We sell floor-care products online, under our own brand. We need a robot vacuum that also wipes, with a charging dock, for homes with hard floors and some rugs.

1. Volume is 300,000 sets a year. Factory cost is at most €85 with the dock, without its plug-in supply.
2. The robot is at most 360 mm across, bristles aside, and 115 mm high, to get under sofas.
3. Robot and dock together weigh at most 4 kg dry. The pack is 14.4 V and under 100 Wh, so that parcels travel under the lighter lithium rules.
4. One charge lasts 3.7 hours at a mean 20 W. It is full again within 8 hours.
5. The dock, at most 200 mm wide, takes our stock 20 V, 1 A supply with its 5.5 x 2.1 mm plug. Nothing on it is live while the robot is away.
6. The fan's suction is at least 5,500 Pa. Driving speed is at least 0.25 m/s.
7. It holds 250 ml of dust and 300 ml of water, and wipes at least 180 mm wide in the same pass.
8. It sweeps to within 15 mm of a square room corner.
9. It covers rooms in rows, also in the dark, stays off stairs, and notices furniture at a push of 5 N or less.
10. It crosses door sills of 15 mm.
11. In its carton it survives an 800 mm drop, and its highest point bears 150 N from parcels stacked on it.
12. Hair and clogged filters cause most returns. Owners must clean the filter, and all that turns against the floor, without tools.
13. The maker moulds plastics and assembles appliances. Its largest press closes with 450 t, and it has no paint line.

# The design

**Fitting everything into one circle**

The robot must turn among chair legs, so I start with the plan. A square front would put the brush closer to walls. But at 325 mm wide its corners lie 163 x 1.41 = 230 mm from the middle, and they would hit furniture in every turn. I take a round body with both drive wheels almost on its centre line, so it can turn wherever it fits. The rub rail makes it 325 mm wide.

A round body leaves corners unswept. One side brush at the front right, with a tip radius of 83 mm, reaches 139 + 83 = 222 mm from the centre. The room's corner is 230.5 mm away, so about 9 mm stays unswept. A second brush would cost another gearmotor, and the robot can turn this one toward any corner.

From nose to tail come caster, battery, main roller, dust bin and water tank. The fan stands beside the bin, on its clean side. The wheels flank the roller on a 215 mm track, which leaves room for a mouth 147 mm wide.

For rows in the dark, a camera needs light, and wheel counts alone drift. I buy a class 1 laser scanner. It must see over the lid at 83 mm, so its window runs from 85 to 93.5 mm and the turret ends at 101 mm. Three posts hide about 8 degrees each.

**Energy**

The run needs 3.7 x 20 = 74 Wh. Four 18650 cells in series give 14.4 V. One row of 2.6 Ah cells holds 37 Wh and three hold 112 Wh, over the parcel limit. Two rows give 14.4 x 5.2 = 75 Wh, which leaves almost nothing for ageing.

The stock supply gives 20 W. Charging at 0.85 A takes 16.8 x 0.85 = 14.3 W and lasts 5.2 / 0.85 = 6.1 hours, plus the taper.

**Wheels that follow the floor**

With water the robot weighs about 3.6 kg, or 35 N. I allow 15% of that for rolling on a rug and 1.5 N for the pad's drag. That makes 6.8 N, or 0.12 N m at each 70 mm wheel.

Ready-made wheel drives would fit, but at 600,000 a year moulded gears are the cheaper way, and the cost limit decides it. A brushed motor of 4 mN m drives three spur stages, 12:56, 12:45 and 12:40, or 58.3 to 1. At 75% efficiency they give about 0.18 N m. At 4,600 rpm the wheel turns at 79 rpm, which is 0.29 m/s. Stalled, the wheel gives 0.85 N m, or 53 N at the last gear's 16 mm pitch radius. The tyre pushes with 24 N then, more than its grip, so it normally slips first. Acetal and nylon gears alternate, so that unlike plastics run together. A 688 ball bearing carries the wheel side of the axle.

Each gear case is a trailing arm of glass-filled nylon that swings about its own motor, so the motor hardly moves. The wheel drops 25 mm under a tension spring, and a switch reports the drop.

**Sweeping and the way of the air**

A roller fixed to the chassis would lose the floor on uneven boards. I hang its housing on a pivot 38 mm ahead, with 2 mm of travel down and 5 mm up. It rests by its own weight, so it needs no lift motor. A silicone bellows links it to the bin. The roller's motor gives 9 mN m, geared 6.4 to 1: about 0.048 N m after losses, at 1,300 rpm, or 2.4 N at the blades. Whether that beats deep pile must be tried.

Air passes the bin, a mesh, a sponge and a pleated filter before it reaches the bought 6,500 Pa fan. It leaves through foam behind the left grille. The same grille serves the speaker on the right.

**Water without a wet pump**

Two spinning mops would need two more drives. I let one flat pad float on four springs under the tank. A small pump pushes air into the sealed tank, and water leaves through two valves that open at 1.5 kPa. A full tank's head of 60 mm makes only 0.6 kPa, so the water's weight alone doesn't open them. The pad can't lift clear of rugs. With the plate fitted, which a magnet reports, the robot has to turn away when its carpet sensor finds one.

**Shell, bumper and dock**

Chassis, bumper and lid are ABS; the upper housing and the turret cap are PC-ABS. The chassis covers under 810 cm², which at 300 bar needs less than 250 t. Without paint, the bumper's black infrared window has to be a piece of its own, in dark polycarbonate.

The bumper covers the front half and moves 3 mm back. Its pegs run in diamond-shaped slots, which turn a push from the side into backward travel, so two switches are enough. The springs should trip them at about 3.5 N.

The dock only charges. An emptying station would need a second fan and would break the cost. The caster runs through a track in the ramp, and two sprung contacts meet pads beside it. A small board feels a magnet behind the bumper's window, then probes for the robot, and only then switches on 20 V. At about 0.3 kg the dock can slide, so it belongs against a wall.

**Wiring, assembly and service**

One board lies over the battery, with sockets along its edges. Leads to the wheel arms and the roller motor have slack for their travel. The laser's and the power switch's leads let the upper housing be plugged in while it is held 120 mm above the chassis.

The caster and wheel modules enter the chassis from below. The roller module, pump, duct, fan, battery and board drop in from above. The upper housing, with turret, laser and lid, closes the body with eight screws from below. Then come the bumper with its strip, the roller, side brush and tank.

Owners lift the bin out under the lid. The roller's cover snaps off by two tabs, and the caster's roller pulls out of slots that open downward.

**Check against the brief**

Two changes below aren't in the model that follows yet: the turret's switch and a gentler front on the caster's bowl. They hold up the release.

*Size and mass.* 325 of 360 mm across and 101 of 115 mm high: met. Mass is estimated at 3.27 + 0.3 = 3.57 kg: met on that estimate, to be weighed. The dock is 180 mm wide, of 200: met.

*Energy.* 14.4 V and 75 Wh, under 100: met. The 3.7 hours aren't shown even for a new pack: 75 Wh is 1% over the need, and the electronics shut off at 11.8 V with some charge left. Full suction shortens them. If a run-down test fails, 2.9 Ah cells give 84 Wh. The stock supply plugs in at the dock's back: met. Charging within 8 hours is to be tested. The dead dock is met. Left on, the probing voltage would keep the contacts weakly live, if only with 0.5 mA, so a Hall switch under the front edge of the dock's board holds it off until the robot's 8 x 2 mm nose magnet comes near. Parked, the two are 13 mm apart, where the magnet gives about 6 mT, and the switch needs 2. That field runs level, so the switch stands upright with its face to the robot; soldered flat, it would feel almost nothing. Its range has to be tested, also with the robot a few millimetres short of its place.

*Cleaning.* Suction is met by the fan's 6,500 Pa rating, against 5,500. Speed is met at 0.29 m/s, against 0.25, on the motor's rated speed. The bin has about 290 ml of room before its filter, but how much dust it takes before the air is blocked is to be tested. The tank's 5,600 mm² x 58 mm, less its recesses, makes about 300 ml, to be confirmed by filling; if short, each millimetre of height adds 5.6 ml. The pad is flat for 210 mm before its ends bend up: met. The corner's 9 mm, of 15, holds only if the robot touches both walls and the bristles stay straight, which is to be tested.

*Moving about.* Mapping, stairs and the bumper's 5 N push are to be tested. Furniture at the turret's height is missed. The stair sensors sit at the nose and flanks, so in reverse the robot is blind. One more behind each drive wheel would have to sit ahead of the mop pad, which begins 57 mm behind the middle. The tail reaches 162 mm, so at least 162 - 57 = 105 mm of it, with a full tank, would hang past the edge before they saw it. Instead the controller lets the robot back up only along the track it has just driven, and no farther than it came, over floor that has just carried it. Any other way it turns on the spot and drives nose first. Lifting it, which the wheels' drop switches report, wipes that track. How closely it keeps to its track is to be tested beside an open edge. A robot set on the dock by hand has no track and must still back out 400 mm, which takes its tail 162 + 85 + 400 = 647 mm past the ramp. The guide therefore asks for a metre of level floor in front of the dock; without it, the robot can fall there. Whether the buyer accepts that condition is still to be asked. The turret has no touch switch. Furniture that meets only the turret can go unnoticed, so its cap must work a switch at 5 N or less and still bear the 150 N. A 15 mm sill passes under the bumper's strip at 15.5 mm, but a square one then meets the caster's bowl on a face 75 degrees steep. Lifting the nose there takes a push of 3.7 times its load, before friction. The bowl needs a gentler front, and whether it and the wheels then lift the lower parts behind it over is to be tested.

*Parcel.* The drop and the 150 N are to be tested. On three turret posts of 15.6 mm² the load makes 3.2 MPa, and two props under the deck help to carry it. The cap's 2 mm roof clears the laser's head by 2 mm; its sag must be worked out, and the roof thickened if they touch.

*Cleaning without tools.* Met for filter and roller. Caster and side brush need no tools as drawn, but fingers find only 3 mm of the caster roller's ends, so its pull is to be tried. A screw would hold the side brush more firmly, but owners would need a screwdriver. So two ridges in its soft hub snap into grooves in the square shaft, and it pulls off by hand. How hard it pulls, and whether wound hair can work it loose, is to be tested. The drive wheels are cleaned in place: dropped, each stands 13 + 25 = 38 mm out of the belly, over half its 70 mm, and turns by hand. Whether hair wound behind it can be pulled out there is to be tested.

*Cost and maker.* Not costed: quotes for 300,000 sets a year must show the €85 before release. Moulded gears, brushed motors, a single side brush, the shared grille and the plain dock serve it. The press and paint limits are met.

Two more points stay open. Changing the battery means taking off the tank, the bumper, the upper housing and the main board. From February 2027 EU rules want it replaceable by the owner; whether this way passes must be cleared, or the pack given a hatch. The open lid stops on two short levers, which a hard push at its edge may bend for good. They feel it about 14-fold, and must be sized for that.

design.py (build123d, millimetres) builds the pieces and their assembly, and ends with product, the parts list, where each made piece names the folder of its shop programs. Its other words: bodies: what moves as one, the first standing still; joins: how the copies of a body hold; joints: a tree, each at 0 in the pose drawn; stops: copies that meet at the end of a range; couples: gears, screws, belts and cables; followers: pushed along until they touch; rolls: how it runs on the floor; springs: their two ends; cables: drawn only; order: each copy with the way it comes from, and how far; show: about six seconds of the product at work; along: threaded on before the wire is fixed; bends: pressed aside as the other moves; limbs: a latch, tab or flap that bends as part of its piece; yearly: how many are made in a year; spec: the ratings, loads, sizes and flows of such a product; drives: what moves each axis. Part 1 of 5:

FILE: design.py
"""Round robot vacuum and mop, parked on its charging dock. The nose points to -x, the robot's right is +y."""

from functools import cache
from math import acos, atan2, cos, degrees, dist, hypot, pi, radians, sin, sqrt, tan

from build123d import *


# Moulding
WALL = 2.5
FLOOR = 3
THIN = 1.8
DRAFT, SHUT_OFF = 0.6, 3.5  # on walls, and where steel shuts on steel
LEAD = 0.3  # lead-in chamfer
COVE, THIN_COVE = 1.2, 0.9  # inside corners, half the wall
GATE_ROOM = 0.6  # left free before a gate's vestige
GRIP = 0.2  # interference on crush ribs and of units pressed into pockets
CRUSH_RIB_R = 0.5
FAR = 260
PILOT, CLEAR, BOSS = 2.3, 3.2, 5.8  # for 2.9 thread-forming screws
SMALL_PILOT, SMALL_CLEAR, SMALL_BOSS = 1.75, 2.5, 4.4  # for 2.2 thread-forming screws
FINE_WIRE = 0.45  # of the small springs
SIDES = (-1, 1)  # left, right

# Body
BELLY_Z = 13
FLOOR_Z = BELLY_Z + FLOOR
SKIRT_Z = 21.5
SHOULDER_Z = 77
RIM_Z = 82
DECK_Z = 78
CEILING_Z = DECK_Z - WALL
BODY_R = 160.5
BODY_LEAN = 1  # the side wall's radius falls by this from skirt to shoulder
CORE_R = 153  # the body behind the bumper
CORE_Z = 37
FLANGE_Z = 22
FLANGE_R = 144.5
WAIST_X, WAIST_SLANT = 10, 25  # where the full-width rear body leaves the core, on faces that slant back
REAR_X = 117.2
CORNER_R = 156.5
NOSE_RAMP = dict(x=190, r=289, angle=6)
BODY_SCREWS = [(-128.5, -49.5), (-128.5, 49.5), (-79, -113.5), (-72.5, 102.6), (-17, -139.5), (-17, 139.5), (88, -123), (88, 123)]
POST_Z, POST_BORE = 60, 7
DRAINS = [(-56, 27, 7), (-53.7, -10, 2.5), (-14.4, -80, 3.5)]
OVAL_DRAIN = (-78, 72)
HATCH = (-50.5, -11, -32, 32)
HATCH_LEDGE, HATCH_CATCH_Z = 1.5, 25
PRY_NOTCH = (2, 8)
NOSE_SEAM_Y = 24

# Lid, button and turret
LID_R, LID_Z, LID_T, LID_NOSE_T, LID_EDGE = 144.5, 83, 3, 2.4, 2
HINGE_X, HINGE_Y, HINGE_Z, HINGE_R = -139, 24, 77.5, 2.1
EYE_W, EYE_REACH, EYE_BORE = 6, 8.3, 2.16
LEVER_L, LEVER_T, LEVER_BORE = 20, 4, 1.97  # the levers that stop the open lid
SCOOP_ANGLE, SCOOP_W, SCOOP_R, SCOOP_Z = 12, 26, (138, 149, 154), 73  # for a fingertip under the lid's edge
MAGNET_AT, MAGNET = (127, 28), (5, 2)
LID_OPEN = 96
STEP_X = HINGE_X + 5
STEP_Z = HINGE_Z - 0.6 - LID_EDGE - (LID_R - LID_EDGE + HINGE_X) * sin(radians(LID_OPEN)) + (LID_Z - LID_EDGE - HINGE_Z) * cos(radians(LID_OPEN))
BUTTON_X, BUTTON_R, BUTTON_TAB, BUTTON_Z = -74, 6.5, 22, 70
POWER_SWITCH = (-2, -80, 74.5)
TURRET_X, TURRET_R, TURRET_Z = -26, 36, 101
TURRET_WINDOW = (85, 93.5)
TURRET_SILL_R = TURRET_R + (TURRET_WINDOW[1] - TURRET_WINDOW[0]) * tan(radians(SHUT_OFF))
TURRET_POSTS = (60, 180, 300)
TURRET_FOOT_Z, TURRET_SCREW_R, TURRET_SEAT_R = 74.5, 35, (31.5, 38.6)
TURRET_PROP = (-54.5, -46.5, 35.5, 38.7)  # from the floor up to the deck
LASER_EARS = (45, 135, 225, 315)
LASER_PCD_R, LASER_Z, LASER_HEAD_R, LASER_LOOKS = 43, 64, 30, 232
LASER_MOTOR_Y, LASER_PULLEYS, LASER_BELT_Z, LASER_BELT_D = -48, (4.5, 27), 66.5, 1.5

# Bumper
BUMPER_R, BUMPER_END_X, BUMPER_TRAVEL, BUMPER_LIP_R = 161.5, 3.7, 3, 151
WINDOW_Z, WINDOW_END_X, WINDOW_DEPTH, WINDOW_BEVEL, WINDOW_KEY_W = (36, 66), -9, (0.8, 2.9), 0.18, 9
WINDOW_TAB = (7, 2, 4.7)  # width, height, depth under the bumper's skin
NOSE_MAGNET, NOSE_MAGNET_Z = (8, 2), 44  # level with the dock's board, whose Hall switch feels it
RAIL_R, RAIL_Z = 163, (26, 31)
STRIP_Z, STRIP_R = 15.5, (149, 161)
STRIP_SCREW_R, STRIP_SCREW_Z = 158.6, 19.7
STRIP_SCREWS = [180 + side * angle for side in SIDES for angle in (19, 51, 87.5)]
STRIP_PEGS, STRIP_PEG_R = [(-149.3, 0), (-9, -148.6), (-9, 148.6)], 1.5
BUMP_Y, BUMP_RIB_X, BUMP_SWITCH_X, BUMP_SPRING_D = STRIP_SCREW_R * sin(radians(19)), -147.6, -143, 5.4
BUMP_STOP_X, BUMPER_SWAY, SWAY_BACK = -155.5, 2.2, 1.6  # pushed aside by the sway, the bumper goes so far back
SWITCH, PLUNGER_OUT = (12.8, 5.8, 6.5), 4  # microswitch
BUMP_SEAT_X, BUMP_PLUNGER_Z = BUMP_SWITCH_X + SWITCH[2], FLANGE_Z + FLOOR + SWITCH[0] / 2
BUMP_SPRING_Z = BUMP_PLUNGER_Z + SWITCH[0] / 2 + BUMP_SPRING_D / 2 + 0.1

# Grilles
GRILLE_ANGLE, GRILLE_W, GRILLE_Z = 71.7, 55, 72
SLOT_COUNT, SLOT_PITCH, SLOT_Z, SLOT_L, SLOT_H = 7, 6.7, 28.6, 47.5, 2.8

# Sensors and charging pads
CLIFF_ANGLES, CLIFF_R, CLIFF_L, CLIFF_W, CLIFF_Z = [180 + side * angle for side in SIDES for angle in (8.5, 76)], 146.2, 28, 8, (16.5, 25)
CLIFF_GRIP = 0.15  # interference in the pod
CARPET = (-129, -33.5, 12.5)
PAD_X, PAD_Y, PAD_Z, PAD_L, PAD_W, PAD_T, PAD_LEG, PAD_LEG_H = -111, 37, 16, 13.5, 20, 0.4, 8, 6
FRONT_SENSOR_SCREWS, FRONT_SENSOR_Z = [(-134, -10), (-134, 10)], 45.5
WALL_SENSOR = (-82, 113, 40)

# Drive wheels; the arm's own z runs outward from its inner face
WHEEL_X, WHEEL_R, TYRE_W, RIM_R = 2, 35, 17, 30
TREAD_COUNT, TREAD_H, TYRE_KEYS = 24, 2, 6
PIVOT_X, PIVOT_Z, ARM_Y = -51, 27.7, 117.3
WHEEL_MID = -9.8
WHEEL_STAGES = [(0.5, 12, 56), (0.7, 12, 45), (0.8, 12, 40)]  # module, pinion, wheel
SHIFT = 0.4
ARM_RISE = 34  # of the first cluster gear above the pivot
ARM_RADII = (14.2, 16.7, 18.6, 18.8)
ARM_WALL, ARM_DEPTH, SLEEVE_L = 1.6, 12.8, 30
PIN_SEAT = 0.5  # the gear pins stand on a shoulder this high
THRUST_D, END_PLAY = 4.6, 0.1  # the cluster gears run on bosses, which keep their gates off the case
LAYERS = [(2.2, 4), (4.3, 7.1), (7.4, 12.4)]
WHEEL_MOTOR_R, WHEEL_MOTOR_L, WHEEL_MOTOR_PCD = 12.2, 31, 17  # RC-370 face
ARM_LUG = (2, 6.4)
ARM_CAM_R, ARM_CAM_FALL, ARM_CAM_RAMP, ARM_CAM_FOOT = 39.9, 3, (9.5, 18), (-5, 11)  # the ramp's ends in degrees ahead of the upright
ARM_SPRING_Y, ARM_SPRING_Z, ARM_SPRING_D, ARM_SPRING_WIRE = 37, 5.5, 7, 0.7
ARM_PEG_D, ARM_CAM_T, ARM_BARB_Z = 3, 3.8, ARM_SPRING_Z + 1.5
ARM_DROP = 27
CAM_POCKET_W = 7.6
BAY_X, BAY_Y, BAY_Z = (-66.5, -57, -35.5, 22.5, 39), (75, 97.3, 118.3, 134), (43.5, 71.5)
SADDLES_Y, SADDLE_T, SADDLE_PART_Z, SADDLE_PLAY = (90, 115.35), 3.6, PIVOT_Z - 5, 0.1
WHEEL_COVER_Z, WHEEL_COVER_EDGE_X, CUP_R, CUP_Z = 10.5, -39.5, 4.2, 15
WHEEL_COVER_SCREWS = [(-69.6, 91.7), (-23, 91.7), (-54, 137.2)]
SHAFT_FLAT = 0.5  # depth of the D-cut on the motors' shafts
BEARING = (4, 8, 5)  # ball bearing 688: bore radius, outer radius, width

# Caster
CASTER_X, CASTER_R, CASTER_TRAIL = -119.5, 21, 8
CASTER_ROLLER_R, CASTER_ROLLER_W, CASTER_CROWN, CASTER_GAP = 12, 21, 3.4, 0.8
CASTER_PIN, CASTER_SLOT_W, CASTER_BARB = (3, 30), 5.6, 0.3
CASTER_CHEEK_Y = CASTER_ROLLER_W / 2 + 0.4 + THIN
CASTER_NECK_Z = CASTER_ROLLER_R - 1
SKID_X, SKID_Y = (-19, -8), 5
CASTER_ROOF_Z, CASTER_SOCKET_Z, CASTER_FORK_Z = 35.2, 44, (6.5, 27.8)
STEM_D, STEM_L, STEM_HEAD = 4, 17, (7, 1.6)

# Main roller
ROLLER_X, ROLLER_R, ROLLER_TURN = 19, 20, 39
ROLLER_Y, ROLLER_CORE_R, ROLLER_RIB_R = (-70, 74), 10, 13
VEE_STEP, VEE = 19, (25, 5, -10, -20, -26)  # a row's angle round the roller at even steps from its middle; the ends lead, so dirt moves to the duct
BLADE_ANGLES, BRISTLE_ANGLES = range(0, 360, 90), range(45, 360, 90)
GROOVE_W, GROOVE_DEPTH, GROOVE_RIB_W, BLADE_T, BLADE_TIP_T = 2.05, 3.4, 4.6, 2.35, 1.2
BRISTLE_W, BRISTLE_SEAT = (1.6, 3.2, 5), 0.6  # at the seat's floor, at the core's skin and at the tips
HOOD_R, HOOD_Y = 21.3, 76
HOOD_END_Y, HOOD_PART_Z = 78, 16.5
DUCT = (14, 46, 32, 52.5)  # front, rear, half width, top
PORT_Y, PORT_Z = 27, (35, 48.5)
FLOAT_X, FLOAT_Y, FLOAT_Z, FLOAT_R, FLOAT_DROP, FLOAT_LIFT = -19, 60, 24, 2, 3, 8
FLOAT_SCREW_X = FLOAT_X - 6.2
ROLLER_STAGES = [(0.7, 12, 42), (0.8, 17, 31)]
ROLLER_TRAIN_ANGLE = 45
ROLLER_CASE_RADII, ROLLER_CASE_DEPTH = (15.4, 17.3, 14), 11.2
ROLLER_LAYERS, ROLLER_THRUST_Z = [(3, 6.8), (7.2, 10.4)], 2.7
ROLLER_CASE_EARS = [(ROLLER_X, 49), (FLOAT_X, FLOAT_Z)]
ROLLER_MOTOR_R, ROLLER_MOTOR_L, ROLLER_MOTOR_PCD = 13.85, 38, 16  # RS-385 face
DRIVE_SQUARE = 5.6
CAP_Y, CAP_W = (-80.5, -70.5), 12
ROLLER_OPENING = (-9, 54.3, -88, 78.6)
MOUTH, MOUTH_Z, GUARD_Y = (3.6, 34.4, -73.5, 73.5), 3.5, 24
PAN = (0.5, 47.6, -77, 75.5), (-3, 49.5, -79, 76.8)  # at its floor and at the frame
LATCH_Y, LATCH_W, LATCH_REACH, LATCH_Z = 42, 16, 25.6, 23
LIP_PEGS = [(40, y) for y in (-66, -24, 24, 66)]
LIP_W, LIP_T, LIP_PANEL = 12.6, 1.5, (38, 43, 46, 60)

# Side brush
BRUSH_X, BRUSH_Y, BRUSH_R, BRUSH_HUB_R, BRUSH_ARM_R = -99, 97.3, 83, 13.5, 31
BRUSH_Z, BRUSH_ARM_Z, BRUSH_ARMS, BRUSH_SQUARE = (3.5, 14.5), 6.2, (57, 177, 297), 5
BRUSH_SNAP = (11, 0.35)  # height and depth of the ridges that hold the brush on its shaft
DISH_Z, TUFT_TIP_Z = 16.5, 0.9
BRUSH_MOTOR_AT, BRUSH_MOTOR_SCREWS, BRUSH_MOTOR_Z = (-111, 72), [(-127, 68), (-110, 54), (-85, 92)], 29

# Bin, fan, pump and speaker
BIN, BIN_Z, BIN_T = (58.4, 114, -52, 88), 72, 2.2
BIN_WALL_X = 55.3
BIN_INLET = (2 - PORT_Y, PORT_Y - 2, PORT_Z[0] + 1.2, PORT_Z[1] - 1.2)
BIN_OUTLET = (64, 94, 20.2, 32.5)
BIN_CATCH_W, BIN_CATCH_Z, BIN_LID_Z, BIN_PLAY = 14, 61, 73, 0.15
BIN_KEY = (68.8, 71.4, BIN[3] - 1, BIN[3] + 5)  # a rib that lands on the deck if the bin is turned round
BIN_HOOK_OUT, BIN_HOOK_Z, BIN_TAB = 2.7, BIN_CATCH_Z - 2.8, 4
BIN_WELL, BIN_BRIDGE = (30, 20, 15), 10
FILTER, FILTER_TOP, FILTER_SEAL_T, FILTER_SQUEEZE = (47, 48), 70, 4, 0.85
FILTER_Y = (-44, -34, -31, -30.5)  # pleats, sponge, mesh
FAN_X, FAN_Y, FAN_R, FAN_Z, FAN_H = 78, -88, 30, 39, 18
FAN_SCREWS = [(44.8, -92.5), (104, -62.5), (73, -124)]
FAN_INLET_R, FAN_SNOUT = 13, (49, 67, -130)
EXHAUST_R, EXHAUST_T, EXHAUST_MOUTH, EXHAUST_COLLAR = 150.6, 4, (25.5, 71, 27.5, 69.5), 7
PLENUM_R, PLENUM_Z, PLENUM_MOUTH_Y = 21, 37, -54.2
PUMP_SCREWS, SPEAKER_SCREWS, UNIT_Z = [(50, 108), (96, 108)], [(30, 134), (62, 134)], 24
PUMP_NOZZLE = (76, 108, 45)
HALL_SCREWS, HALL_REACH = [(88, 93.5), (98, 93.5)], 8  # for bin and mop
BIN_MAGNET = (HALL_SCREWS[0][0] - HALL_REACH, 81.5, FLOOR_Z + 0.2)
MOP_MAGNET = (HALL_SCREWS[1][0] + HALL_REACH, HALL_SCREWS[1][1], 6.5)

# Tank and mop
TANK_X, TANK_WING_X = 118, 93
TANK_Z, TANK_SEAM_Z, TANK_WALL = (7, 68.3), 50, 1.7
TANK_LEDGE_X, TANK_LEDGE_Z = 104.5, TANK_SEAM_Z - 2.1
TANK_RAMP = (4.7, 2)  # lead-in on the chassis' corners
TANK_GRIP_X, TANK_GRIP_W, TANK_GRIP_Z = 147.5, 30, (22, 30)  # finger recess: its lip and its roof
TANK_CATCH_X, TANK_PAD_Y = 136, 90
FILL, FILL_TAB = (134, -45, 7), 12
AIR_PORT = (97, 60)
DRIPS = [(127, -40), (127, 40)]
MOP_CENTRE_X = 3
MOP_X, MOP_R, MOP_T, MOP_BEND_Y, MOP_RISE, MOP_BEND_R = 57, 159, 4, 105, 7, 40
MOP_PLATE_Z, MOP_DROP = 6, 2.5  # the plate's top, and how far its springs can push it down
MOP_POSTS = [(x, side * y) for side in SIDES for x, y in ((128.5, 75), (146, 32))]
MOP_POST_Z, MOP_CUP_Z, MOP_WELL_Z, MOP_WELL_D, MOP_SPRING_D = 7.4, 11.2, 19.2, 10, 6.4
MOP_HANGER, HANGER_CUP_D, HANGER_CUP_Z = (80, 0), 8.6, 10.5  # a fifth post, ahead of the plate's centre of mass
TONGUE_X, TONGUE_Y, TONGUE_Z, TONGUE_T = (67, 74), (5.8, 17), (10.2, BELLY_Z - 0.3), 1.1  # the tank's tongue that carries it: its nose's ramp, its ribs and its wall
MOP_SCREW_L = 5
TAPES, TAPE = [(90, -52), (90, 52)], (20, 60)

# Battery and main board, reached with the bumper and the upper housing off
BATTERY, BATTERY_Z = (-93.5, -55.5, -67, 67), (FLOOR_Z + 1.4, FLOOR_Z + 39.6)
CLAMP_Y, CLAMP_W, CLAMP_T, CLAMP_Z = 52, 26, 2, (45, BATTERY_Z[1] + 1.4)
CLAMP_SCREWS = [(x, side * CLAMP_Y) for side in SIDES for x in (BATTERY[0] - 6.5, BATTERY[1] + 6.5)]
BOARD_Z, BOARD_T = 60.5, 1.6
PACK_PITCH = 3.96  # JST VH plug
BOARD_OUTLINE = [(-120, -80), (-112, -90), (-54, -90), (-54, -79), (-67, -79), (-67, 68), (-54, 68), (-54, 90), (-112, 90), (-120, 80)]
BOARD_SCREWS = [(-104, -13), (-104, 13), (-60.5, -84), (-60.5, 84)]
SOCKETS = {"laser": (-80, -16), "fan": (-80, -54), "switch": (-73, -33), "pump": (-80, 16), "battery": (BOARD_OUTLINE[4][0], -71), "roller": (-80, 62), "presence": (-70, 73.5),
           "left wheel": (-77, -84), "right wheel": (-77, 84), "left side": (-98, -85), "right side": (-98, 85), "brush": (-106, 70),
           "nose": (-115, 0), "left front": (-115, -20), "right front": (-115, 20), "pads": (-114, -34)}

# Dock
DOCK_X, DOCK_Y, DOCK_CORNERS, DOCK_DRAFT, DOCK_WALL = (-221.5, -163.5), 90, (28, 16), 1.5, 3
DOCK_Z = (0.5, 37, 96)  # lower edge, seam, top
RAMP_X, RAMP_Y, RAMP_CORNER, RAMP_Z, RAMP_RUN = -85, 89, 39, (6, 11.5), 16
RAMP_NOSE_R, RAMP_CROWN_R, RAMP_BLEND_R = 5, 60, 10
TRACK_X, TRACK_Y, TRACK_FLARE = -142.5, 28, (14, 12)  # the caster's way, with its funnel's length and spread
SOLE_Z = (2, 4.5)
SOLE_SCREWS = [(x, side * y) for side in SIDES for x, y in ((-148, 58), (-116, 56), (-205, 40))]
DOCK_FEET = [(x, side * y) for side in SIDES for x, y in ((-198, 68), (-102, 48))]
DOCK_POSTS, DOCK_POST_Z = [(-192, -62), (-192, 62)], 80
CONTACT_W, CONTACT_T, CONTACT_ROOT_X, CONTACT_ROOT_Z, CONTACT_CROWN = 10, 0.4, -176, 8.1, 8
CONTACT_SLOPES, CONTACT_LEAD, CONTACT_RISE = (0, 30, 0, -30, -90), 3.5, 1.3  # root, flank, crown, flank, tail
CONTACT_SPRING_D, CONTACT_BEND_R = 6, 1.3
BEACON, BEACON_Z, BEACON_SCREWS = (-216.5, -170, -42, 42), 44.5, [(-194, -36), (-194, 36)]
BEACON_SOCKET = (-209, 30)
BEAM_X, BEAM_Y = -197, (3.6, 20)  # the inner and the outer pair of lamps
BAFFLE, BAFFLE_Z, BAFFLE_T, BAFFLE_SLIT = (-186.4, BEACON[1], -35, 35), 54.5, 1.5, 1.6
JACK_W = 11  # opening for the 5.5 x 2.1 socket


# Sketches and features

def outline(points, r=0):
    """A face on XY through the corners (x, y) or (x, y, radius)."""
    face = Face(Wire.make_polygon([(p[0], p[1], 0) for p in points]))
    for p in points:
        if radius := p[2] if len(p) > 2 else r:
            face = face.fillet_2d(radius, [face.vertices().sort_by_distance((p[0], p[1], 0))[0]])
    return face if face.normal_at().Z > 0 else -face


def rect(x0, x1, y0, y1, r=0):
    return outline([(x0, y0), (x1, y0), (x1, y1), (x0, y1)], r)


def around(x, y, length, width, r=0):
    return rect(x - length / 2, x + length / 2, y - width / 2, y + width / 2, r)


def grown(sizes, by):
    return sizes[0] - by, sizes[1] + by, sizes[2] - by, sizes[3] + by


def rounded_out(face, by):
    return Face(face.outer_wire().offset_2d(by))


def disc(x, y, r):
    return Pos(x, y) * Face(Wire.make_circle(r))


def polar(r, angle, x=0, y=0):
    return x + r * cos(radians(angle)), y + r * sin(radians(angle))


def heading(a, b):
    return degrees(atan2(b[1] - a[1], b[0] - a[0]))


def merged(*faces):
    face = faces[0].fuse(*faces[1:]).clean().faces()[0]
    return face if face.normal_at().Z > 0 else -face


def link(a, ra, b, rb):
    """Two circles and the tangents between them."""
    way, spread = heading(a, b), degrees(acos((ra - rb) / dist(a, b)))
    p, q, s, t = (Vector(*polar(r, way + turn, *c)) for c, r, turn in ((a, ra, spread), (a, ra, -spread), (b, rb, -spread), (b, rb, spread)))
    edges = [Edge.make_three_point_arc(p, polar(ra, way + 180, *a), q), Edge.make_line(q, s), Edge.make_three_point_arc(s, polar(rb, way, *b), t), Edge.make_line(t, p)]
    return Face(Wire(edges))


def chain(centres, radii):
    return merged(*(link(centres[k], radii[k], centres[k + 1], radii[k + 1]) for k in range(len(centres) - 1)))


def prism(sketch, z0, z1, draft=DRAFT):
    """The sketch extruded from z0 to z1, narrowing on the way by the draft."""
    way = Vector(0, 0, 1 if z1 > z0 else -1)
    solid = Solid.extrude(Pos(0, 0, z0) * sketch.faces()[0], (0, 0, z1 - z0))
    flanks = [f for f in solid.faces() if abs(f.normal_at().Z) < 0.5]
    return solid.draft(flanks, Plane((0, 0, z0), z_dir=way), draft) if draft else solid


def tub(sketch, z0, z1, r=THIN_COVE, draft=DRAFT):
    """A prism whose edges at z1 are rounded."""
    solid = prism(sketch, z0, z1, draft)
    return solid.fillet(r, solid.faces().sort_by(Axis.Z)[-1 if z1 > z0 else 0].edges())


def coved(sketch, z0, z1, r=THIN_COVE, draft=DRAFT):
    """A prism that stands on a floor at z0, with a cove round its foot."""
    with BuildPart() as wall:
        join(slab(rounded_out(sketch, r + 0.1), z0, z0 - (0.5 if z1 > z0 else -0.5)))
        join(prism(sketch, z0, z1, draft))
        fillet(wall.faces().filter_by(Plane.XY).sort_by(Axis.Z)[1].inner_wires()[0].edges(), r)
    return wall.part


def slab(sketch, z0, z1):
    return prism(sketch, z0, z1, 0)


def block(x0, x1, y0, y1, z0, z1):
    return slab(rect(x0, x1, y0, y1), z0, z1)


def post(x, y, d, z0, z1, draft=DRAFT):
    """A boss or a core pin of diameter d at z0."""
    place, high = Plane((x, y, z0), x_dir=(1, 0, 0), z_dir=(0, 0, 1 if z1 > z0 else -1)), abs(z1 - z0)
    return Solid.make_cone(d / 2, d / 2 - high * tan(radians(draft)), high, place) if draft else Solid.make_cylinder(d / 2, high, place)


def pin(x, y, d, z0, z1):
    return post(x, y, d, z0, z1, 0)


def boss(x, y, d, z0, z1):
    """A drafted boss of diameter d at its free end, z1."""
    return post(x, y, d + 2 * abs(z1 - z0) * tan(radians(DRAFT)), z0, z1)


def bore(x, y, d, mouth, end, draft=0):
    """A hole with a lead-in at its mouth."""
    way = 1 if end > mouth else -1
    return turned([(0, mouth), (d / 2 + LEAD, mouth), (d / 2, mouth + way * LEAD), (d / 2 - abs(end - mouth) * tan(radians(draft)), end), (0, end)], x, y)


def bearing_seat(x, y, mouth, end):
    """The outer ring of a 688 bearing is pressed onto six round crush ribs, whose crests give before the boss does."""
    way = 1 if end > mouth else -1
    rib = turned([(0, mouth), (0.2, mouth), (CRUSH_RIB_R, mouth + way * 0.8), (CRUSH_RIB_R, end + way), (0, end + way)], BEARING[1] - GRIP / 2 + CRUSH_RIB_R, 0)
    return pin(x, y, 2 * BEARING[1] + 0.2, mouth, end).cut(*spun(rib, range(30, 390, 60), x, y))


def stub(d, root, end):
    """A shaft with a lead-in at its end."""
    way = 1 if end > root else -1
    return turned([(0, root), (d / 2, root), (d / 2, end - way * LEAD), (d / 2 - LEAD, end), (0, end)])


def pilot(x, y, d, mouth, end):
    """The cored hole of a thread-forming screw."""
    return bore(x, y, d + 0.08, mouth, end, 0.55)


def turned(profile, x=0, y=0):
    """The profile (r, z) or (r, z, radius) revolved about the vertical through x, y."""
    return Pos(x, y) * Solid.revolve(Plane.XZ * outline(profile), 360, Axis.Z)


def along_y(sketch, y0, y1, draft=0):
    """A sketch in (x, z), extruded from y0 to y1."""
    return Plane.XZ * prism(sketch, -y0, -y1, draft)


def along_x(sketch, x0, x1, draft=0):
    """A sketch in (y, z), extruded from x0 to x1."""
    return Plane.YZ * prism(sketch, x0, x1, draft)


def lofted(*levels, ruled=True):
    return Solid.make_loft([(Pos(0, 0, z) * sketch).outer_wire() for sketch, z in levels], ruled=ruled)


def both(*solids):
    """The features and their mirror images on the robot's left."""
    return [*solids, *(s.mirror(Plane.XZ) for s in solids)]


def spun(solid, angles, x=0, y=0):
    return [Pos(x, y) * Rot(0, 0, angle) * solid for angle in angles]


def pointing(at, way):
    """The piece's z along way, its x level."""
    return Plane(at, x_dir=(0, 1, 0) if way[0] else (1, 0, 0), z_dir=way).location


def join(*solids):
    add(list(solids))


def cut(*solids):
    add(list(solids), mode=Mode.SUBTRACT)


def keep(solid):
    add(solid, mode=Mode.INTERSECT)


def common(a, b):
    return Part([a]) & Part([b])


def teeth(module, count, shift):
    """Involute spur teeth of 20 degrees with backlash; one tooth lies on +x."""
    alpha, pitch_r = radians(20), module * count / 2
    base_r, tip_r, root_r = pitch_r * cos(alpha), pitch_r + module * (0.9 + shift), pitch_r - module * (1.25 - shift)
    start_r = max(base_r, root_r)

    def half(r):
        roll = acos(min(base_r / r, 1))
        return degrees((pi / 2 + 2 * shift * tan(alpha) - 0.09) / count + tan(alpha) - alpha - tan(roll) + roll)

    flank, edges = (start_r, (2 * start_r + tip_r) / 3, tip_r), []
    for k in range(count):
        mid, following = 360 * k / count, 360 * (k + 1) / count
        for way in SIDES:
            edges.append(Edge.make_three_point_arc(*(polar(r, mid + way * half(r)) for r in flank)))
            if root_r < start_r:
                edges.append(Edge.make_line(polar(root_r, mid + way * half(start_r)), polar(start_r, mid + way * half(start_r))))
        edges.append(Edge.make_line(polar(tip_r, mid - half(tip_r)), polar(tip_r, mid + half(tip_r))))
        edges.append(Edge.make_line(polar(root_r, mid + half(start_r)), polar(root_r, following - half(start_r))))
    return Face(Wire.combine(edges)[0])


def spacing(stage):
    return stage[0] * (stage[1] + stage[2]) / 2


def pinion_phase(stage, wheel_at, wheel_phase, pinion_at):
    """The angle at which a pinion's teeth fall into the gaps of its wheel."""
    way = heading(wheel_at, pinion_at)
    return way + 180 - (180 - stage[2] * (way - wheel_phase)) / stage[1]


# Places that follow from the sizes

AXLE = (WHEEL_X - PIVOT_X, WHEEL_R - PIVOT_Z)
FIRST_PIN = polar(spacing(WHEEL_STAGES[0]), ARM_RISE)
SPAN = dist(FIRST_PIN, AXLE)
ARCH = degrees(acos((spacing(WHEEL_STAGES[1]) ** 2 + SPAN**2 - spacing(WHEEL_STAGES[2]) ** 2) / (2 * SPAN * spacing(WHEEL_STAGES[1]))))
SECOND_PIN = polar(spacing(WHEEL_STAGES[1]), heading(FIRST_PIN, AXLE) + ARCH, *FIRST_PIN)
ARM_AXES = [(0, 0), FIRST_PIN, SECOND_PIN, AXLE]
ARM_WAIST = polar(spacing(WHEEL_STAGES[2]) / 2, heading(SECOND_PIN, AXLE), *SECOND_PIN)
ARM_SCREWS = [polar(10.5, ARM_RISE + 180), *(polar(17.6, heading(SECOND_PIN, AXLE) + way * 90, *ARM_WAIST) for way in SIDES)]
WHEEL_MOTOR_SCREWS = [polar(WHEEL_MOTOR_PCD / 2, ARM_RISE + way * 90) for way in SIDES]
ARM_TOP_Z = PIVOT_Z + SECOND_PIN[1] + ARM_RADII[2]
ARM_SPRING_X = (PIVOT_X + ARM_LUG[1] + 0.08, BAY_X[3] - 0.72)
DROP_SWITCH = (PIVOT_X + (ARM_LUG[0] + ARM_LUG[1]) / 2, ARM_Y + 3)

ROLLER_AXES = [(0, 0), (spacing(ROLLER_STAGES[1]), 0), (spacing(ROLLER_STAGES[0]) + spacing(ROLLER_STAGES[1]), 0)]
ROLLER_CASE = Plane((ROLLER_X, HOOD_END_Y, ROLLER_R), x_dir=(-cos(radians(ROLLER_TRAIN_ANGLE)), 0, sin(radians(ROLLER_TRAIN_ANGLE))), z_dir=(0, 1, 0))
ROLLER_EARS = [tuple(ROLLER_CASE.to_local_coords(Vector(x, HOOD_END_Y, z)))[:2] for x, z in ROLLER_CASE_EARS]
ROLLER_CASE_SCREWS = [(8.5, -15.2), (8.5, 15.2), (ROLLER_AXES[2][0] + 10.6, 0)]
ROLLER_MOTOR_SCREWS = [(ROLLER_AXES[2][0], way * ROLLER_MOTOR_PCD / 2) for way in SIDES]
FLOAT_STOP_X = 29
FLOAT_STOP_Z = FLOAT_Z + (DUCT[3] - FLOAT_Z) / cos(radians(FLOAT_LIFT)) + (FLOAT_STOP_X - FLOAT_X) * tan(radians(FLOAT_LIFT))
FLOAT_TAB_X, FLOAT_TAB_Y = (ROLLER_X - 5, ROLLER_X + 5), (ROLLER_OPENING[2] - 3, CAP_Y[0] - 6)
FLOAT_TAB_Z = FLOAT_Z + (FLOOR_Z - FLOAT_Z) / cos(radians(FLOAT_DROP)) + (FLOAT_TAB_X[1] - FLOAT_X) * tan(radians(FLOAT_DROP))
ARM_PEG = (ARM_LUG[1] - ARM_PEG_D / 2, ARM_SPRING_Y)
LASER_SCREWS = [polar(LASER_PCD_R, angle, TURRET_X) for angle in LASER_EARS]
TURRET_SCREWS = [polar(TURRET_SCREW_R, angle, TURRET_X) for angle in TURRET_POSTS]
MOP_ALLOWANCE = radians(MOP_RISE) * (MOP_BEND_R + MOP_T / 2)
HATCH_MID_X = (HATCH[0] + HATCH[1]) / 2
BIN_MID_X, BIN_MID_Y = (BIN[0] + BIN[1]) / 2, (BIN[2] + BIN[3]) / 2
FILTER_Z = (FLOOR_Z + BIN_T + FILTER_TOP) / 2


def side_r(z, r=BODY_R):
    """Radius of the leaning side wall at height z."""
    return r - BODY_LEAN * (z - SKIRT_Z) / (SHOULDER_Z - SKIRT_Z)


def side_band(z0, z1, outer, inner, r=BODY_R):
    """A ring that follows the side wall, between two depths under its face."""
    return turned([(side_r(z0, r) - outer, z0), (side_r(z1, r) - outer, z1), (side_r(z1, r) - inner, z1), (side_r(z0, r) - inner, z0)])


def behind(x, y, end=FAR):
    """The plan of all that lies behind x, and outboard of y behind the slant."""
    corner = x + 20 * tan(radians(WAIST_SLANT))
    return outline([(x, -y), (corner, -y - 20), (end, -y - 20), (end, y + 20), (corner, y + 20), (x, y)])


# Chassis

@cache
def under_belly(lift=0):
    """All that lies under the belly, or under a face that runs lift above it: flat, with the nose ramp, the bumper's step and the brush's dish."""
    rise, x, r = 130 * tan(radians(NOSE_RAMP["angle"])), NOSE_RAMP["x"], NOSE_RAMP["r"]
    with BuildPart() as room:
        join(block(-FAR, FAR, -FAR, FAR, -30, BELLY_Z + lift))
        join(common(turned([(r, 0), (r + 130, 0), (r + 130, BELLY_Z + lift + rise), (r, BELLY_Z + lift)], x), post(0, 0, 2 * CORE_R - 6, -1, 40, 0)))
        step = turned([(FLANGE_R - 3.5 - lift * 0.7, 0), (FAR, 0), (FAR, FLANGE_Z + lift), (FLANGE_R - lift * 0.7, FLANGE_Z + lift, COVE), (FLANGE_R - 3.5 - lift * 0.7, BELLY_Z + lift)])
        join(common(step, prism(rect(-FAR, WAIST_X - 3.2 + lift, -FAR, FAR), 0, 40)))
        join(turned([(0, 0), (29, 0), (29, BELLY_Z + lift - 0.5), (17, DISH_Z + lift), (0, DISH_Z + lift)], BRUSH_X, BRUSH_Y))
    return room.part


def wheel_bay(grow=0):
    """The right wheel module's room, open below: low over the motor, tall over arm and wheel, with a pocket for the cam beside the outer fork."""
    (x0, x1, x2, x3, x4), (y0, y1, y2, y3), r = BAY_X, BAY_Y, 1.6 + grow
    y3 += min(grow, 2)
    low = outline([(x0 - grow, y0 - grow, r), (x2 + grow, y0 - grow, r), (x2 + grow, y3), (x0 - grow, y3, 2 + grow)])
    tall = outline([(x1 - grow, y1 - grow, r), (x4 + grow, y1 - grow, r), (x4 + grow, y2 + grow, r), (x3 + grow, y2 + grow), (x3 + grow, y3, r), (x1 - grow, y3)])
    fork_y = SADDLES_Y[1] + SADDLE_T / 2 - (BAY_Z[1] + 3 - BELLY_Z) * tan(radians(DRAFT))
    pocket = rect(*grown((x0, x2, fork_y, fork_y + CAM_POCKET_W), grow), r + 0.4)
    return [tub(plan, BELLY_Z - 2, z + grow, COVE + grow / 4) for plan, z in zip((low, tall, pocket), (*BAY_Z, BAY_Z[1]))]


def caster_well(grow=0):
    return tub(disc(CASTER_X, 0, CASTER_R + 1.5 + grow), BELLY_Z - 2, CASTER_ROOF_Z + grow, COVE + grow / 4)


def cliff_pods(grow, z0, z1, draft=DRAFT):
    return spun(prism(around(CLIFF_R, 0, CLIFF_W + 2 * grow, CLIFF_L + 2 * grow, 3 + grow), z0, z1, draft), CLIFF_ANGLES)


def pad_pocket(grow=0):
    return prism(around(PAD_X, PAD_Y, PAD_L + 7 + 2 * grow, PAD_W + 7 + 2 * grow, 2.5 + grow), BELLY_Z - 1, PAD_Z + grow)


def finger_well(grow=0):
    x, r = ROLLER_OPENING[0], 7.5 + grow
    return prism(outline([(x - 12 - grow, LATCH_Y - r, r - 0.1), (x + 1 - grow, LATCH_Y - r), (x + 1 - grow, LATCH_Y + r), (x - 12 - grow, LATCH_Y + r, r - 0.1)]), BELLY_Z - 1, 17.5 + grow)


def bump_pockets():
    """The switch's seat, the spring's trough above it, and slots for plunger and wires."""
    top, half, lean = BUMP_PLUNGER_Z + SWITCH[0] / 2, SWITCH[1] / 2, 0.03
    seat = prism(rect(*grown((BUMP_SWITCH_X, BUMP_SEAT_X, BUMP_Y - half, BUMP_Y + half), lean)), top, top - SWITCH[0], 0.52)
    trough = prism(rect(-CORE_R, BUMP_SEAT_X + 0.2, BUMP_Y - half - 0.2, BUMP_Y + half + 0.2), top + 8, top)
    slots = rect(-CORE_R, BUMP_SWITCH_X + 1, BUMP_Y - 1.4, BUMP_Y + 1.4), around(BUMP_SWITCH_X + SWITCH[2] / 2, BUMP_Y - 4, 2.8, 6)
    return seat, trough, *(prism(slot, top + 8, BUMP_PLUNGER_Z - 2.5) for slot in slots)


def peg_slot(x, y):
    """Two vees that centre one of the bumper's pegs at both ends of its way, and turn a push from the side into a move backward. At the flanks the slot runs out through the wall."""
    r = STRIP_PEG_R + 0.02
    slot = rounded_out(outline([(x, y), (x + SWAY_BACK, y - BUMPER_SWAY), (x + BUMPER_TRAVEL - 0.02, y), (x + SWAY_BACK, y + BUMPER_SWAY)]), r)
    return merged(slot, around(x + SWAY_BACK, y + y / abs(y) * (BUMPER_SWAY + 4), 2 * r, 10)) if y else slot


def bump_rib_notch(z0, z1):
    """Lets the rib that works a bump switch go back and aside."""
    return prism(rect(-FAR, BUMP_SWITCH_X - 1, BUMP_Y - 5, BUMP_Y + 8), z0, z1)


def bay_notches():
    """In the wheel bay's roof: for the drop switch's wires, and for the spring's hook."""
    wires = prism(rect(BAY_X[0] - 4, DROP_SWITCH[0], DROP_SWITCH[1] - 2.2, DROP_SWITCH[1] + 2.2), DECK_Z, BAY_Z[1] - 2.8, SHUT_OFF)
    return wires, prism(around(BAY_X[3], ARM_Y + ARM_SPRING_Z, 8, 3.2), DECK_Z, PIVOT_Z + ARM_SPRING_Y - ARM_SPRING_WIRE / 2, SHUT_OFF)


def sleeve_r(y):
    return ARM_RADII[0] - 0.1 - (ARM_Y - y) * tan(radians(DRAFT))


def saddle(y, z0, z1, x0, x1, thickness):
    """A rib that the wheel arm's motor sleeve turns in. The chassis' forks reach down past the axis, where the spring's pull and the traction bear."""
    r = sleeve_r(y + 1) + SADDLE_PLAY
    seat = link((PIVOT_X, PIVOT_Z), r, (PIVOT_X, PIVOT_Z - 20), r + 0.2) if z0 > z1 else disc(PIVOT_X, PIVOT_Z, r)
    return prism(rect(x0, x1, y - thickness / 2, y + thickness / 2), z0, z1) - along_y(seat, y - 3, y + 3)


def floor_cove(x, way, y0, y1):
    """Along the foot of a cross wall at x, on its rear side if way is 1."""
    foot = outline([(x - way, FLOOR_Z - 1), (x + 2 * way, FLOOR_Z - 1), (x + 2 * way, FLOOR_Z), (x, FLOOR_Z, COVE), (x - way * 0.4, FLOOR_Z + 3), (x - way, FLOOR_Z + 3)])
    return along_y(foot, y0, y1)

@cache
def make_chassis():
    low, rear_y = BELLY_Z - 1, sqrt(CORNER_R**2 - REAR_X**2)
    bin_x, bin_y = (edge - bin_lean(low) + BIN_PLAY for edge in BIN[1::2])  # these faces hold the bin against its two seals
    flank = common(post(0, 0, 2 * BODY_R - 0.3, low, SKIRT_Z), prism(behind(WAIST_X, CORE_R - 0.5, TANK_WING_X - 0.6), low, 30))
    with BuildPart() as chassis:
        # Floor with its rim, the wall behind the bumper and the corners behind the tank's wings
        join(common(post(0, 0, 2 * CORE_R + 0.3, low, CORE_Z), prism(rect(-FAR, WAIST_X + 1, -FAR, FAR), low, 40)), flank)
        join(common(post(0, 0, 2 * CORNER_R, low, TANK_LEDGE_Z - 0.05), prism(rect(TANK_WING_X - 3, REAR_X, -FAR, FAR), low, 50)))
        core, waist = CORE_R - THIN, WAIST_X + WALL + 1
        inside = [common(tub(disc(0, 0, core), 50, FLANGE_Z + FLOOR, COVE) + pin(0, 0, 2 * FLANGE_R, low, 50), block(-FAR, waist, -FAR, FAR, 0, 60)),
                  common(post(0, 0, 2 * core, 50, low), block(WAIST_X - 1, waist, -FAR, FAR, 0, 60)),
                  common(tub(disc(0, 0, BODY_R - WALL), SKIRT_Z + 1, FLOOR_Z, COVE), prism(behind(WAIST_X + WALL, CORE_R - 1, TANK_WING_X - 3), SKIRT_Z + 1, low)),
                  common(tub(disc(0, 0, CORNER_R - 2.2), 50, FLOOR_Z, COVE), prism(rect(TANK_WING_X - 4, REAR_X - 2.2, -FAR, FAR), 50, low))]
        cut(Part(inside[0].solids()).fuse(*inside[1:]) - under_belly(FLOOR))
        ramp = outline([(REAR_X - TANK_RAMP[0], TANK_LEDGE_Z), (REAR_X + TANK_RAMP[0], TANK_LEDGE_Z - 2 * TANK_RAMP[1]), (REAR_X + TANK_RAMP[0], TANK_SEAM_Z)])
        cut(along_y(ramp, -FAR, FAR))  # lead-in for the tank's ledges
        # Wells that open downward, and the hollow posts of the body screws
        join(*both(*wheel_bay(2.4)), caster_well(2), *both(pad_pocket(WALL), finger_well(THIN)))
        join(*both(common(prism(rect(BAY_X[0] - 5, BAY_X[0] + 8, BAY_Y[3] - 5, FAR), low, CORE_Z - 0.5), pin(0, 0, 2 * CORE_R - 2, low, 40))))
        join(*(post(x, y, POST_BORE + 3.8, low, POST_Z) for x, y in BODY_SCREWS))
        join(post(CASTER_X, 0, STEM_D + 4.6, CASTER_ROOF_Z + 1, CASTER_SOCKET_Z), post(*CARPET[:2], CARPET[2] + 3.8, low, 24))
        # Walls of the bin's well and of the battery's
        join(prism(rect(REAR_X - 2.7, REAR_X, -rear_y, rear_y), low, CEILING_Z - 0.3))
        join(prism(outline([(BIN_WALL_X, BIN[2] - 1), (BIN_WALL_X + 2.6, BIN[2] - 1), (BIN_WALL_X + 2.6, bin_y), (BIN_WALL_X + 10, bin_y), (BIN_WALL_X + 10, bin_y + 2.6), (BIN_WALL_X, bin_y + 2.6)]), low, CEILING_Z - 0.3))
        join(prism(rect(REAR_X - 12, REAR_X - 1, bin_y, bin_y + 2.6), low, CEILING_Z - 0.3), *(prism(rect(bin_x, REAR_X - 1, y - 1.3, y + 1.3), low, CEILING_Z - 0.3) for y in (-30, 18, 66)))
        join(floor_cove(BIN_WALL_X + 2.6, 1, BIN[2], bin_y), floor_cove(REAR_X - 2.7, -1, 1 - rear_y, rear_y - 1))
        gaps = [rect(*grown(BATTERY, 0.5)), rect(BATTERY[1] - 4, 0, -34, 34), around(BATTERY[0], 0, 10, 36), *(around(x, y, 20, 16) for x, y in CLAMP_SCREWS)]  # clear of the caster's well and the clamps' bosses
        join(prism(rect(*grown(BATTERY, 2.3), 2), low, CLAMP_Z[0]).cut(*(prism(gap, CLAMP_Z[0] + 1, low) for gap in gaps)), *both(prism(rect(*TURRET_PROP), low, CEILING_Z - 0.1)))
        join(prism(plenum_plan(THIN + 0.1), low, FLOOR_Z + 2.5) - slab(plenum_plan(THIN + 1.7), 0, 30))  # spigot for the fan duct
        # Bosses for the units
        bosses = [(x, y, low, z) for places, z in ((FAN_SCREWS, FAN_Z), (BRUSH_MOTOR_SCREWS, BRUSH_MOTOR_Z), (PUMP_SCREWS + SPEAKER_SCREWS + HALL_SCREWS, UNIT_Z), ([WALL_SENSOR[:2]], WALL_SENSOR[2]), (CLAMP_SCREWS, CLAMP_Z[0])) for x, y in places]
        bosses += [(FLOAT_SCREW_X, side * FLOAT_Y, low, FLOAT_Z + FLOAT_R + 0.1) for side in SIDES]
        bosses += [(x, y, CASTER_ROOF_Z + 0.5, FRONT_SENSOR_Z) for x, y in FRONT_SENSOR_SCREWS]
        bosses += [(x, y, (CASTER_ROOF_Z if abs(y) < CASTER_R else BAY_Z[0]) + 0.5, BOARD_Z) for x, y in BOARD_SCREWS]
        join(*(boss(x, y, BOSS - 0.4, z0, z1) for x, y, z0, z1 in bosses))
        # Cheeks for the roller housing's pivot, towers for the bumper's springs and switches, stops behind the grilles
        join(*both(*(prism(rect(FLOAT_X - 7, FLOAT_X + 4.4, FLOAT_Y + way * 4.9 - 1.1, FLOAT_Y + way * 4.9 + 1.1), low, FLOAT_Z + FLOAT_R + 0.1) for way in SIDES)))
        join(*both(prism(rect(BUMP_SWITCH_X - 1.4, BODY_SCREWS[0][0] - POST_BORE / 2, BUMP_Y - 5.2, BUMP_Y + 5.2), low, BUMP_SPRING_Z + 4)))
        join(*both(*spun(prism(rect(BODY_R - 8, BODY_R - WALL - 0.1, -0.9, 0.9), low, SLOT_Z - 2), (GRILLE_ANGLE - 8, GRILLE_ANGLE + 8))))
        # Floor ribs, and the hatch's catches
        join(*both(prism(around(HATCH_MID_X, HATCH[3] - HATCH_LEDGE + 1, 12, 2), FLOOR_Z - 0.5, HATCH_CATCH_Z)))
        join(*both(prism(rect(-48, -16, 35, 36.5), low, FLOOR_Z + 6), prism(rect(-54, -30, 66, 67.5), low, FLOOR_Z + 6), prism(rect(-35, -33.5, 36, 74), low, FLOOR_Z + 6), prism(rect(44, 45.5, 99, 126), low, FLOOR_Z + 6)))
        join(*both(*(prism(rect(x - 0.9, x + 0.9, BAY_Y[3] + 1, CORE_R - 1.5), low, CORE_Z - 1) for x in (-2, 5))))
        # Pads low on the rear wall keep the full tank from tipping off its catch
        join(*both(prism(rect(REAR_X - 1, TANK_X + 0.3, TANK_PAD_Y - 1, TANK_PAD_Y + 1), low, SKIRT_Z)))
        # Pads that take a knock off the bumper's pegs
        join(*both(prism(rect(BUMP_STOP_X, 1.5 - CORE_R, 10, 12.4), low, RAIL_Z[1] + 2)))
        cut(under_belly(), *both(prism(rect(WAIST_X - 0.7, WAIST_X + 6, CORE_R - 4.5, FAR), 50, SKIRT_Z)))
        # Pods of the cliff sensors, bosses of the wheel covers
        join(*cliff_pods(1.6, FLANGE_Z + 1, CLIFF_Z[0]), *cliff_pods(1.6, FLANGE_Z + 1, CLIFF_Z[1], 0))
        for x, y in WHEEL_COVER_SCREWS:
            outboard = hypot(x, y) > FLANGE_R
            foot = post(x, y, BOSS, FLANGE_Z + 1, CUP_Z) if outboard else post(x, y, 2 * CUP_R + 4, BELLY_Z + 1.5, CUP_Z + 2.2)
            join(*both(foot, post(x, y, BOSS, FLANGE_Z + 1, FLANGE_Z + 4) if outboard else post(x, y, BOSS + 1.6, CUP_Z, FLANGE_Z + 4)))
        cut(*both(*wheel_bay()), caster_well(), *both(pad_pocket(), finger_well()), *cliff_pods(0, low, 30, 0))
        # Inside the wheel bays: saddles, the arm's upper stop and its side pad
        outer_fork = saddle(SADDLES_Y[1], BAY_Z[1] + 1, SADDLE_PART_Z, BAY_X[0] - 1.5, WHEEL_X - WHEEL_R - 0.8, SADDLE_T) - block(-FAR, BAY_X[1] - 0.8, 0, FAR, BAY_Z[0] + 1, 90)
        join(*both(saddle(SADDLES_Y[0], BAY_Z[0] + 1, SADDLE_PART_Z, BAY_X[0] - 1, BAY_X[2] + 1, SADDLE_T - 0.6), outer_fork))
        join(*both(prism(around(PIVOT_X + SECOND_PIN[0], BAY_Y[3] - 3, 3, 7.2), BAY_Z[1] + 1, ARM_TOP_Z), prism(around(PIVOT_X, BAY_Y[3] - 1, 2.8, 2.6), BAY_Z[1] + 1, PIVOT_Z - 2)))
        cut(*both(block(PIVOT_X + 16, BAY_X[3] - 2, ARM_Y + ARM_SPRING_Z - 4, ARM_Y + ARM_SPRING_Z + 4, BAY_Z[1] - 1, 90), slab(around(*DROP_SWITCH, SWITCH[0] - GRIP, SWITCH[1] - GRIP + 0.02), BAY_Z[1] - 1, 90), slab(around(PIVOT_X + 4, BAY_Y[0] + 8.5, 14, 8, 2), BAY_Z[0] - 1, 50), *bay_notches()))
        # Openings
        cut(slab(rect(*ROLLER_OPENING, 1), low, FLOOR_Z + 0.1), slab(rect(ROLLER_X - 21, ROLLER_X + 16, HOOD_Y, HOOD_END_Y + ROLLER_CASE_DEPTH + 4.4, 1), low, FLOOR_Z + 0.1))
        cut(slab(rect(*HATCH, 1), low, BELLY_Z + WALL / 2), slab(rect(*grown(HATCH, -HATCH_LEDGE)), low, FLOOR_Z + 1))
        cut(*(pin(x, y, d, low, FLOOR_Z + 1) for x, y, d in DRAINS), slab(around(*OVAL_DRAIN, 9, 5, 2.4), low, FLOOR_Z + 3))
        cut(pin(*CARPET, low, 30), pin(BRUSH_X, BRUSH_Y, 10, low, 30), bore(CASTER_X, 0, STEM_D + 0.2, CASTER_SOCKET_Z, low))
        cut(*both(*(slab(around(PAD_X + way * (PAD_L / 2 + 0.2), PAD_Y, 1.2, PAD_LEG), low, 22) for way in SIDES)))
        cut(*(slab(peg_slot(x, y), low, FLANGE_Z + 4.5) for x, y in STRIP_PEGS), *both(bump_rib_notch(50, BUMP_PLUNGER_Z - 3)))
        cut(*both(common(block(-CLIFF_R + 7, PAD_X - PAD_L / 2 - 3, NOSE_SEAM_Y - 0.3, NOSE_SEAM_Y + 0.3, low, FLANGE_Z), under_belly(0.3))))
        cut(prism(rect(BIN_WALL_X - 1, BIN_WALL_X + 4, -PORT_Y - 0.5, PORT_Y + 0.5), CEILING_Z, PORT_Z[0]), prism(around(REAR_X - 1.3, AIR_PORT[0], 6, 6.3), CEILING_Z, AIR_PORT[1] - 3))
        cut(*both(along_y(link((FLOAT_X, FLOAT_Z), FLOAT_R + 0.12, (FLOAT_X, FLOAT_Z + 5), FLOAT_R + 0.2), FLOAT_Y - 7, FLOAT_Y + 7)))
        cut(*both(*bump_pockets()))
        # Screw holes
        cut(*(post(x, y, POST_BORE, low, POST_Z - WALL) for x, y in BODY_SCREWS), *(pin(x, y, CLEAR, low, 70) for x, y in BODY_SCREWS))
        cut(*(pilot(x, y, PILOT, z1, max(z0 + 1.5, z1 - 16, FLOOR_Z + (3.5 if x < -80 else 0))) for x, y, z0, z1 in bosses))
        cut(*both(*(hole for x, y in WHEEL_COVER_SCREWS for hole in (pin(x, y, 2 * CUP_R + 0.5, low, CUP_Z), pilot(x, y, PILOT, CUP_Z, FLANGE_Z + 2)))))
    return chassis.part


def make_hatch():
    """Service hatch under the laser unit, held by two snap arms with ramped barbs; a notch in its rear edge takes a nail or a screwdriver."""
    mid, edge, z = HATCH_MID_X, HATCH[3] - HATCH_LEDGE - 0.1, HATCH_CATCH_Z
    with BuildPart() as hatch:
        join(slab(rect(HATCH[0] + GATE_ROOM, *grown(HATCH, -0.2)[1:], 1), BELLY_Z, BELLY_Z + WALL / 2), slab(rect(*grown(HATCH, -HATCH_LEDGE - 0.2)), BELLY_Z + 1, FLOOR_Z))
        arm = outline([(edge - 1.35, FLOOR_Z - 1), (edge, FLOOR_Z - 1), (edge, z - 0.2), (edge + 0.8, z + 0.6), (edge + 0.8, z + 1), (edge - 0.3, z + 3), (edge - 1.15, z + 3)])
        join(*both(common(along_x(arm, -FAR, 0), prism(around(mid, edge, 10, 10), FLOOR_Z - 1, 40))))
        cut(slab(around(HATCH[1], edge - 7, 2 * PRY_NOTCH[0] + 2 * HATCH_LEDGE, PRY_NOTCH[1]), BELLY_Z - 1, FLOOR_Z + 1))
    return hatch.part


# Upper housing

def rim_profile(inset):
    """Half the section of the rear body, inset under its skin."""
    return [(0, SKIRT_Z - inset), (BODY_R - inset, SKIRT_Z - inset), (side_r(SHOULDER_Z) - inset, SHOULDER_Z - 0.3 * inset), (156 - 0.4 * inset, RIM_Z - inset), (154 + 0.2 * inset, RIM_Z - inset), (148 + 0.3 * inset, DECK_Z - inset), (0, DECK_Z - inset)]


def housing_form(inset):
    """The upper housing as a solid, inset under its skin: full width behind the waist, slim behind the bumper, lowered under the lid's hinge."""
    with BuildPart() as form:
        join(common(turned(rim_profile(inset)), prism(behind(WAIST_X + inset, CORE_R + 0.5 - inset / 4), SKIRT_Z - 3, 90)))
        core = disc(0, 0, CORE_R + 0.15 - inset), SKIRT_Z - inset, DECK_Z - inset
        join(common(tub(*core, inset / 2) if inset else prism(*core), block(-FAR, WAIST_X + 4, -FAR, FAR, 0, 90)))
        cut(prism(rect(-FAR, STEP_X + inset, -FAR, FAR), 90, STEP_Z - inset))
    return form.part


def front_opening():
    """Behind the bumper the wall ends high, but for a tab at each side."""
    return along_y(outline([(-FAR, 0), (WAIST_X + 0.1, 0), (WAIST_X - 0.3, CORE_Z), (-14, CORE_Z), (-16, STEP_Z - WALL), (-FAR, STEP_Z - WALL)]), -FAR, FAR)


def tank_opening():
    return along_y(outline([(TANK_WING_X - 1, 0), (FAR, 0), (FAR, TANK_Z[1] + 0.25), (TANK_WING_X - 0.3, TANK_Z[1] + 0.25, 3.8)]), -FAR, FAR)


def grille_sketch(gap):
    half = GRILLE_W / 2 + gap
    return outline([(-half - 0.5, SKIRT_Z - 4 * gap), (half + 0.5, SKIRT_Z - 4 * gap), (half, GRILLE_Z + gap, 2), (-half, GRILLE_Z + gap, 2)])


def grille_openings():
    return spun(along_x(grille_sketch(0.25), CORE_R, BODY_R + 8), (-GRILLE_ANGLE, GRILLE_ANGLE))


def switch_recess(grow=0):
    return prism(around(*POWER_SWITCH[:2], 24 + 2 * grow, 18 + 2 * grow, 1 + grow), DECK_Z + 1 - grow, POWER_SWITCH[2] - grow)


def turret_seat(grow=0):
    return post(TURRET_X, 0, 2 * (TURRET_SEAT_R[1] + 0.8 * grow), DECK_Z + 1 - grow, TURRET_FOOT_Z - grow)


def lid_scoops(grow=0):
    inner, foot, outer = SCOOP_R
    top = RIM_Z + 1
    dish = turned([(inner - grow, top), (inner + 0.2 - grow, SCOOP_Z - grow), (foot + 0.6 * grow, SCOOP_Z - grow), (outer + grow, top)])
    return spun(common(dish, prism(rect(100, FAR, -SCOOP_W / 2 - grow, SCOOP_W / 2 + grow), top, SCOOP_Z - 5)), (-SCOOP_ANGLE, SCOOP_ANGLE))


def lever_slots():
    """Close between the hinge's eyes, and wider in the deck."""
    slot = lambda x0, x1, play, draft: prism(rect(x0, x1, HINGE_Y - LEVER_T / 2 - play, HINGE_Y + LEVER_T / 2 + play), DECK_Z + 0.5, STEP_Z - WALL - 1, draft)
    return both(slot(HINGE_X - 9, STEP_X, 0.2, DRAFT), slot(STEP_X - 2, HINGE_X + LEVER_L - 6, 1, SHUT_OFF))


def hinge_eye(y):
    lug = along_y(link((HINGE_X, HINGE_Z), HINGE_R, (HINGE_X, HINGE_Z - 9), HINGE_R + 0.15), y - EYE_W, y + EYE_W)
    return common(lug, prism(around(HINGE_X, y, 10, EYE_W), STEP_Z - 1, HINGE_Z + 3))


def lever_plate():
    return prism(around(HINGE_X, HINGE_Y, 2 * LEVER_L, LEVER_T), LID_Z, 50)


def lever_corners():
    """In (x, z), from the lid's nose round the tip. The tip of the open lid's lever bears under the deck, and so presses the pins down into their eyes."""
    opened = lambda aft, under: polar(hypot(aft, CEILING_Z - under - HINGE_Z), heading((0, HINGE_Z), (aft, CEILING_Z - under)) - LID_OPEN, HINGE_X, HINGE_Z)
    root = LID_Z - LID_NOSE_T + 0.2
    return [(HINGE_X - 4, root), (HINGE_X - 8, HINGE_Z - 12), (*opened(LEVER_L, 3.4), 1), opened(LEVER_L, 0), (*opened(LEVER_L - 6, 0.4), 3), (HINGE_X + 12, root)]
